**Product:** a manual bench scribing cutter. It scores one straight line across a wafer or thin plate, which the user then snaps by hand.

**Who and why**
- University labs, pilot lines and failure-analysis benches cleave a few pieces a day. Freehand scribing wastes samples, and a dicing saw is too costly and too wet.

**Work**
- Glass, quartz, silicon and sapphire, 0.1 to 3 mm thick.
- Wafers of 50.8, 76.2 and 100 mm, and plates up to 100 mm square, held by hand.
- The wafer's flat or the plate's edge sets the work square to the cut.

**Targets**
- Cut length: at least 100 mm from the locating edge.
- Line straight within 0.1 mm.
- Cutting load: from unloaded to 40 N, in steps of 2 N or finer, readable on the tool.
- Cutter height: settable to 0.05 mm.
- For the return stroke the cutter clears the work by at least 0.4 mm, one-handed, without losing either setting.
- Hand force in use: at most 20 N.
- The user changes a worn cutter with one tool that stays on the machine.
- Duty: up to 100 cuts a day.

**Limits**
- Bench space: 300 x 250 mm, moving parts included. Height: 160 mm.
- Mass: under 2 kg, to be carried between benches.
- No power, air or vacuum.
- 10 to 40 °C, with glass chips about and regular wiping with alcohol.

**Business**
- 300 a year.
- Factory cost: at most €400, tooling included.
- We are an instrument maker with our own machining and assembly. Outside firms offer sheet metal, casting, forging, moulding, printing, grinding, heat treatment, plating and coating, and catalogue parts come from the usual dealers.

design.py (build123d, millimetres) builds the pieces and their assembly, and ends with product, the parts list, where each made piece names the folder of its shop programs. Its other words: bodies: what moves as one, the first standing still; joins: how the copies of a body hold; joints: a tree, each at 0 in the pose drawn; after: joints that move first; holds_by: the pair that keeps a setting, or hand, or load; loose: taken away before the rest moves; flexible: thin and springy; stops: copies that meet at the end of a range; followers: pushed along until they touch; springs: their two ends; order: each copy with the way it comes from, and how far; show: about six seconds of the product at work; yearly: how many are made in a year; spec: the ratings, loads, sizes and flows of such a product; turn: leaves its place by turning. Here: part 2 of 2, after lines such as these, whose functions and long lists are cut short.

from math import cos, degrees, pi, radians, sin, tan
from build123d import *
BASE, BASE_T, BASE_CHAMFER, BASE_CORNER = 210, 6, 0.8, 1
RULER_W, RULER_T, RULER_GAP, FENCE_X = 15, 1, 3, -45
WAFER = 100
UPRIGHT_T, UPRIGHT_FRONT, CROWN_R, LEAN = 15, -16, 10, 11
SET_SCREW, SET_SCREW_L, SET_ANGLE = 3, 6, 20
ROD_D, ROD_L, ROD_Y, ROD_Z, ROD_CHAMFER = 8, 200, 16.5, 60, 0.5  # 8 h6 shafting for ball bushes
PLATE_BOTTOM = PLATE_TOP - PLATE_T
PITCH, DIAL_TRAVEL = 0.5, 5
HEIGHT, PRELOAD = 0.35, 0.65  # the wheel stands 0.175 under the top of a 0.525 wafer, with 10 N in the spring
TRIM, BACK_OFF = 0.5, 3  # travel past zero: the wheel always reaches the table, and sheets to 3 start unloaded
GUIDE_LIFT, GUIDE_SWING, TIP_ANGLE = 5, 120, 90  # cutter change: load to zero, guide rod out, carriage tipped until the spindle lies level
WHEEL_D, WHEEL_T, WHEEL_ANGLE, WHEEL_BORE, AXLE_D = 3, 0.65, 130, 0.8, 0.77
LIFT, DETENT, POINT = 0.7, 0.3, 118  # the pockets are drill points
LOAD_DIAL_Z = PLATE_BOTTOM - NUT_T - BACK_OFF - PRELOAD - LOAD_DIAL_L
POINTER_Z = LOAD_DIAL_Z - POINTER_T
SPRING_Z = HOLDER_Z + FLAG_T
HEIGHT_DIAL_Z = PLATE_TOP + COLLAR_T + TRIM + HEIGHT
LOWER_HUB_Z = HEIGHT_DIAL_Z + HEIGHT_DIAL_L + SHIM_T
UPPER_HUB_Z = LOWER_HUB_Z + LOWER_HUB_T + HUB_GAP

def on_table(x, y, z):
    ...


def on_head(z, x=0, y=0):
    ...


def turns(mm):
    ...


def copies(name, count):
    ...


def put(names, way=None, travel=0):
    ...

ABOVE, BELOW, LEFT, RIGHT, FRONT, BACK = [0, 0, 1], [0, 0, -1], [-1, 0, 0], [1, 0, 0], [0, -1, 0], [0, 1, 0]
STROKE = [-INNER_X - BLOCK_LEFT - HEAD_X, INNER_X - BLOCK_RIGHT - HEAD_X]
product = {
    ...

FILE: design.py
    "joints": [
        {"name": "key", "type": "slide", "on": "frame", "moves": "key", "at": on_table(BASE / 2, ROD_Y, ROD_Z), "axis": RIGHT,
         "range": [0, 20], "loose": True},
        # The guide rod only lies in its notches and has no pivot: the lift and the arc are the path of the hand that takes it out
        {"name": "guide", "type": "turn-slide", "on": "frame", "moves": "guide rod", "at": on_table(0, 2 * UPRIGHT_FRONT, 0), "axis": ABOVE,
         "about": RIGHT, "range": {"slide": [0, GUIDE_LIFT], "turn": [0, GUIDE_SWING]}, "after": {"guide.slide": GUIDE_LIFT}, "loose": True},
        {"name": "carriage", "type": "turn-slide", "on": "frame", "moves": "carriage", "at": on_head(ROD_Z, 0, ROD_Y), "axis": RIGHT,
         "range": {"slide": STROKE, "turn": [-TIP_ANGLE, 0]},
         "after": {"guide.slide": GUIDE_LIFT, "guide.turn": GUIDE_SWING, "carriage.slide": STROKE[0]}},
        # Both fine threads lock themselves. Both dials shorten the spring, and the flag shows their sum: the height is set first, then
        # the load, to 50 N at most, which with the cam takes 6 of the spring's 7.5. Only the spring ends the pressure dial's travel
        {"name": "height", "type": "screw", "on": "carriage", "moves": "height dial", "at": on_head(HEIGHT_DIAL_Z), "axis": ABOVE,
         "pitch": PITCH, "range": [turns(-HEIGHT - TRIM), turns(DIAL_TRAVEL - HEIGHT)], "holds_by": ["Height dial-1", "Sleeve-1"]},
        {"name": "pressure", "type": "screw", "on": "carriage", "moves": "pressure dial", "at": on_head(LOAD_DIAL_Z), "axis": BELOW,
         "pitch": PITCH, "range": [turns(-PRELOAD - BACK_OFF), turns(DIAL_TRAVEL - PRELOAD)], "holds_by": ["Pressure dial-1", "Sleeve-1"]},
        {"name": "rise", "type": "slide", "on": "carriage", "moves": "lower hub", "at": on_head(LOWER_HUB_Z), "axis": ABOVE,
         "range": [-HEIGHT - TRIM, DIAL_TRAVEL - HEIGHT]},
        {"name": "handle", "type": "turn-slide", "on": "lower hub", "moves": "handle", "at": on_head(UPPER_HUB_Z), "axis": ABOVE,
         "range": {"turn": [-180, 180], "slide": [0, LIFT + DETENT]},  # highest between two pockets; at a quarter turn it rests at LIFT
         "holds_by": ["Ball-1", "Upper hub-1"]},
        # The spindle is round: only the rods on each side of the holder keep it from turning
        {"name": "lift", "type": "slide", "on": "carriage", "moves": "spindle", "at": on_head(PLATE_BOTTOM), "axis": ABOVE,
         "range": [-HEIGHT, DIAL_TRAVEL - HEIGHT + LIFT + DETENT]},
        {"name": "wheel", "type": "hinge", "on": "spindle", "moves": "wheel", "at": on_head(HEIGHT + WHEEL_D / 2), "axis": FRONT},
    ],
    "stops": [
        {"joint": "carriage.slide", "at": STROKE[0], "between": ["Carriage-1", "Left upright-1"]},
        {"joint": "carriage.slide", "at": STROKE[1], "between": ["Carriage-1", "Right upright-1"]},
        {"joint": "carriage.turn", "at": 0, "between": ["Wheel holder-1", "Support rod-1"]},
        {"joint": "carriage.turn", "at": -TIP_ANGLE, "between": ["Carriage-1", "Left upright-1"]},
        {"joint": "height", "at": turns(-HEIGHT - TRIM), "between": ["Height dial-1", "Sleeve-1"]},
        {"joint": "pressure", "at": turns(-PRELOAD - BACK_OFF), "between": ["Pressure dial-1", "Sleeve nut-1"]},
        {"joint": "rise", "at": DIAL_TRAVEL - HEIGHT, "between": ["Scale pin-1", "Carriage-1"]},
        {"joint": "lift", "at": -HEIGHT, "between": ["Scribing wheel-1", "Base-1"]},
    ],
    "followers": [
        {"joint": "rise", "between": ["Thrust washer-1", "Height dial-1"], "toward": -1},
        {"joint": "handle.slide", "between": ["Upper hub-1", "Ball-1", "Ball-2"], "toward": -1},
        {"joint": "lift", "between": ["Clip washer-1", "Upper hub-1"], "toward": -1},
    ],
    "springs": [{"copy": "Spring-1", "from": ["spindle", on_head(SPRING_Z)], "to": ["pressure dial", on_head(POINTER_Z)]}],
    "order": [  # all screws but the cutter's two go in with threadlocker; spindle, journal, pivot, washers, cam and dial threads are greased
        {"group": "cutter", "steps": [put("Wheel holder-1"), put("Scribing wheel-1", BELOW, 10), put("Axle-1", BACK, 10),
                                      put("Keeper washer-1", BACK, 10), put("Keeper screw-1", BACK, 10)]},
        {"group": "flag", "steps": [put("Load flag-1"), put("Flag magnet-1", BELOW, 10)]},
        {"group": "grip", "steps": [put("Handle-1"), put(copies("Insert", 2), BELOW, 15)]},
        {"group": "spindle", "steps": [put("Spindle-1"), put("E-clip-1", LEFT, 10), put("Clip washer-1", BELOW, 100),
                                       put("Upper hub-1", BELOW, 100), put("@grip", ABOVE, 20), put(copies("Handle screw", 2), BELOW, 100)]},
        {"group": "cam", "steps": [put("Lower hub-1"), put(copies("Ball", 4), ABOVE, 10)]},
        {"group": "head", "steps": [
            put("Carriage-1"), put("Circlip-1", LEFT, 30), put("Ball bush-1", RIGHT, 50), put("Spacer-1", RIGHT, 30),
            put("Ball bush-2", RIGHT, 25), put("Circlip-2", RIGHT, 10), put("Sleeve-1", ABOVE, 30), put("Sleeve nut-1", BELOW, 20),
            put("Height dial-1", ABOVE, 40), put("Pressure dial-1", BELOW, 20), put("Thrust washer-1", ABOVE, 25), put("@cam", ABOVE, 35),
            put("Scale pin-1", BELOW, 45), put("@spindle", ABOVE, 100), put("Pointer washer-1", BELOW, 30), put("Spring-1", BELOW, 30),
            put("@flag", BELOW, 35), put("@cutter", BELOW, 15), put("Cutter screw-1", RIGHT, 25)]},
        {"group": "support", "steps": [put("Support rod-1"), put("Rod ring-1", LEFT, 15), put("Rod ring-2", RIGHT, 15)]},
        {"group": "bridge", "steps": [put("Left upright-1"), put("@support", RIGHT, 15), put("Right upright-1", RIGHT, 15),
                                      put("@head", FRONT, 50), put("Slide rod-1", RIGHT, 210)]},
        {"group": "key cap", "steps": [put("Key cap-1"), put("Key magnet-1", LEFT, 10)]},
        put("Base-1"), put("Pad-1", BELOW, 10), put("@bridge", ABOVE, 10), put(copies("Foot screw", 4), BELOW, 20),
        put("Set screw-1", [0, -sin(radians(SET_ANGLE)), cos(radians(SET_ANGLE))], 15),
        put(["Front ruler-1", "Rear ruler-1"], ABOVE, 10),  # set square to the slide rod as they are bonded
        put("End cap-1", LEFT, 10), put("@key cap", RIGHT, 10), put("Hex key-1", RIGHT, 10),
        {"put": ["Guide rod-1"], "path": [[0, 0, GUIDE_LIFT], [0, -30, 20]]},
    ],
    "show": [
        {"move": {"handle.turn": 90}, "seconds": 0.7},
        {"move": {"carriage.slide": STROKE[1], "height": 360, "pressure": 720}, "seconds": 1},
        {"move": {"handle.turn": 0, "height": 0}, "seconds": 0.7},
        {"move": {"carriage.slide": STROKE[0], "wheel": round(degrees(2 * (STROKE[1] - STROKE[0]) / WHEEL_D))}, "seconds": 2.2, "steady": True},
        {"move": {"handle.turn": 90}, "seconds": 0.7},
        {"move": {"carriage.slide": 0}, "seconds": 1},
    ],
    "spec": {
        "size": [BASE, BASE, 138], "grams": 1500, "wafer": WAFER, "range_c": [10, 40],
        # The hand holds the work on the open table, against the rulers
        "mates": [["Base-1", "flat table", on_table(FENCE_X + WAFER / 2, 0, 0), ABOVE]],
        "work": [{"drive": "height", "by": "finger", "out": "rise", "travel": DIAL_TRAVEL, "newtons": 50},
                 {"drive": "handle.turn", "by": "hand", "out": "lift", "travel": LIFT + DETENT, "newtons": 50}],
        "loads": [{"on": "Scribing wheel-1", "newtons": 50, "way": ABOVE}, {"on": "Handle-1", "newtons": 20, "way": LEFT}],
    },
}
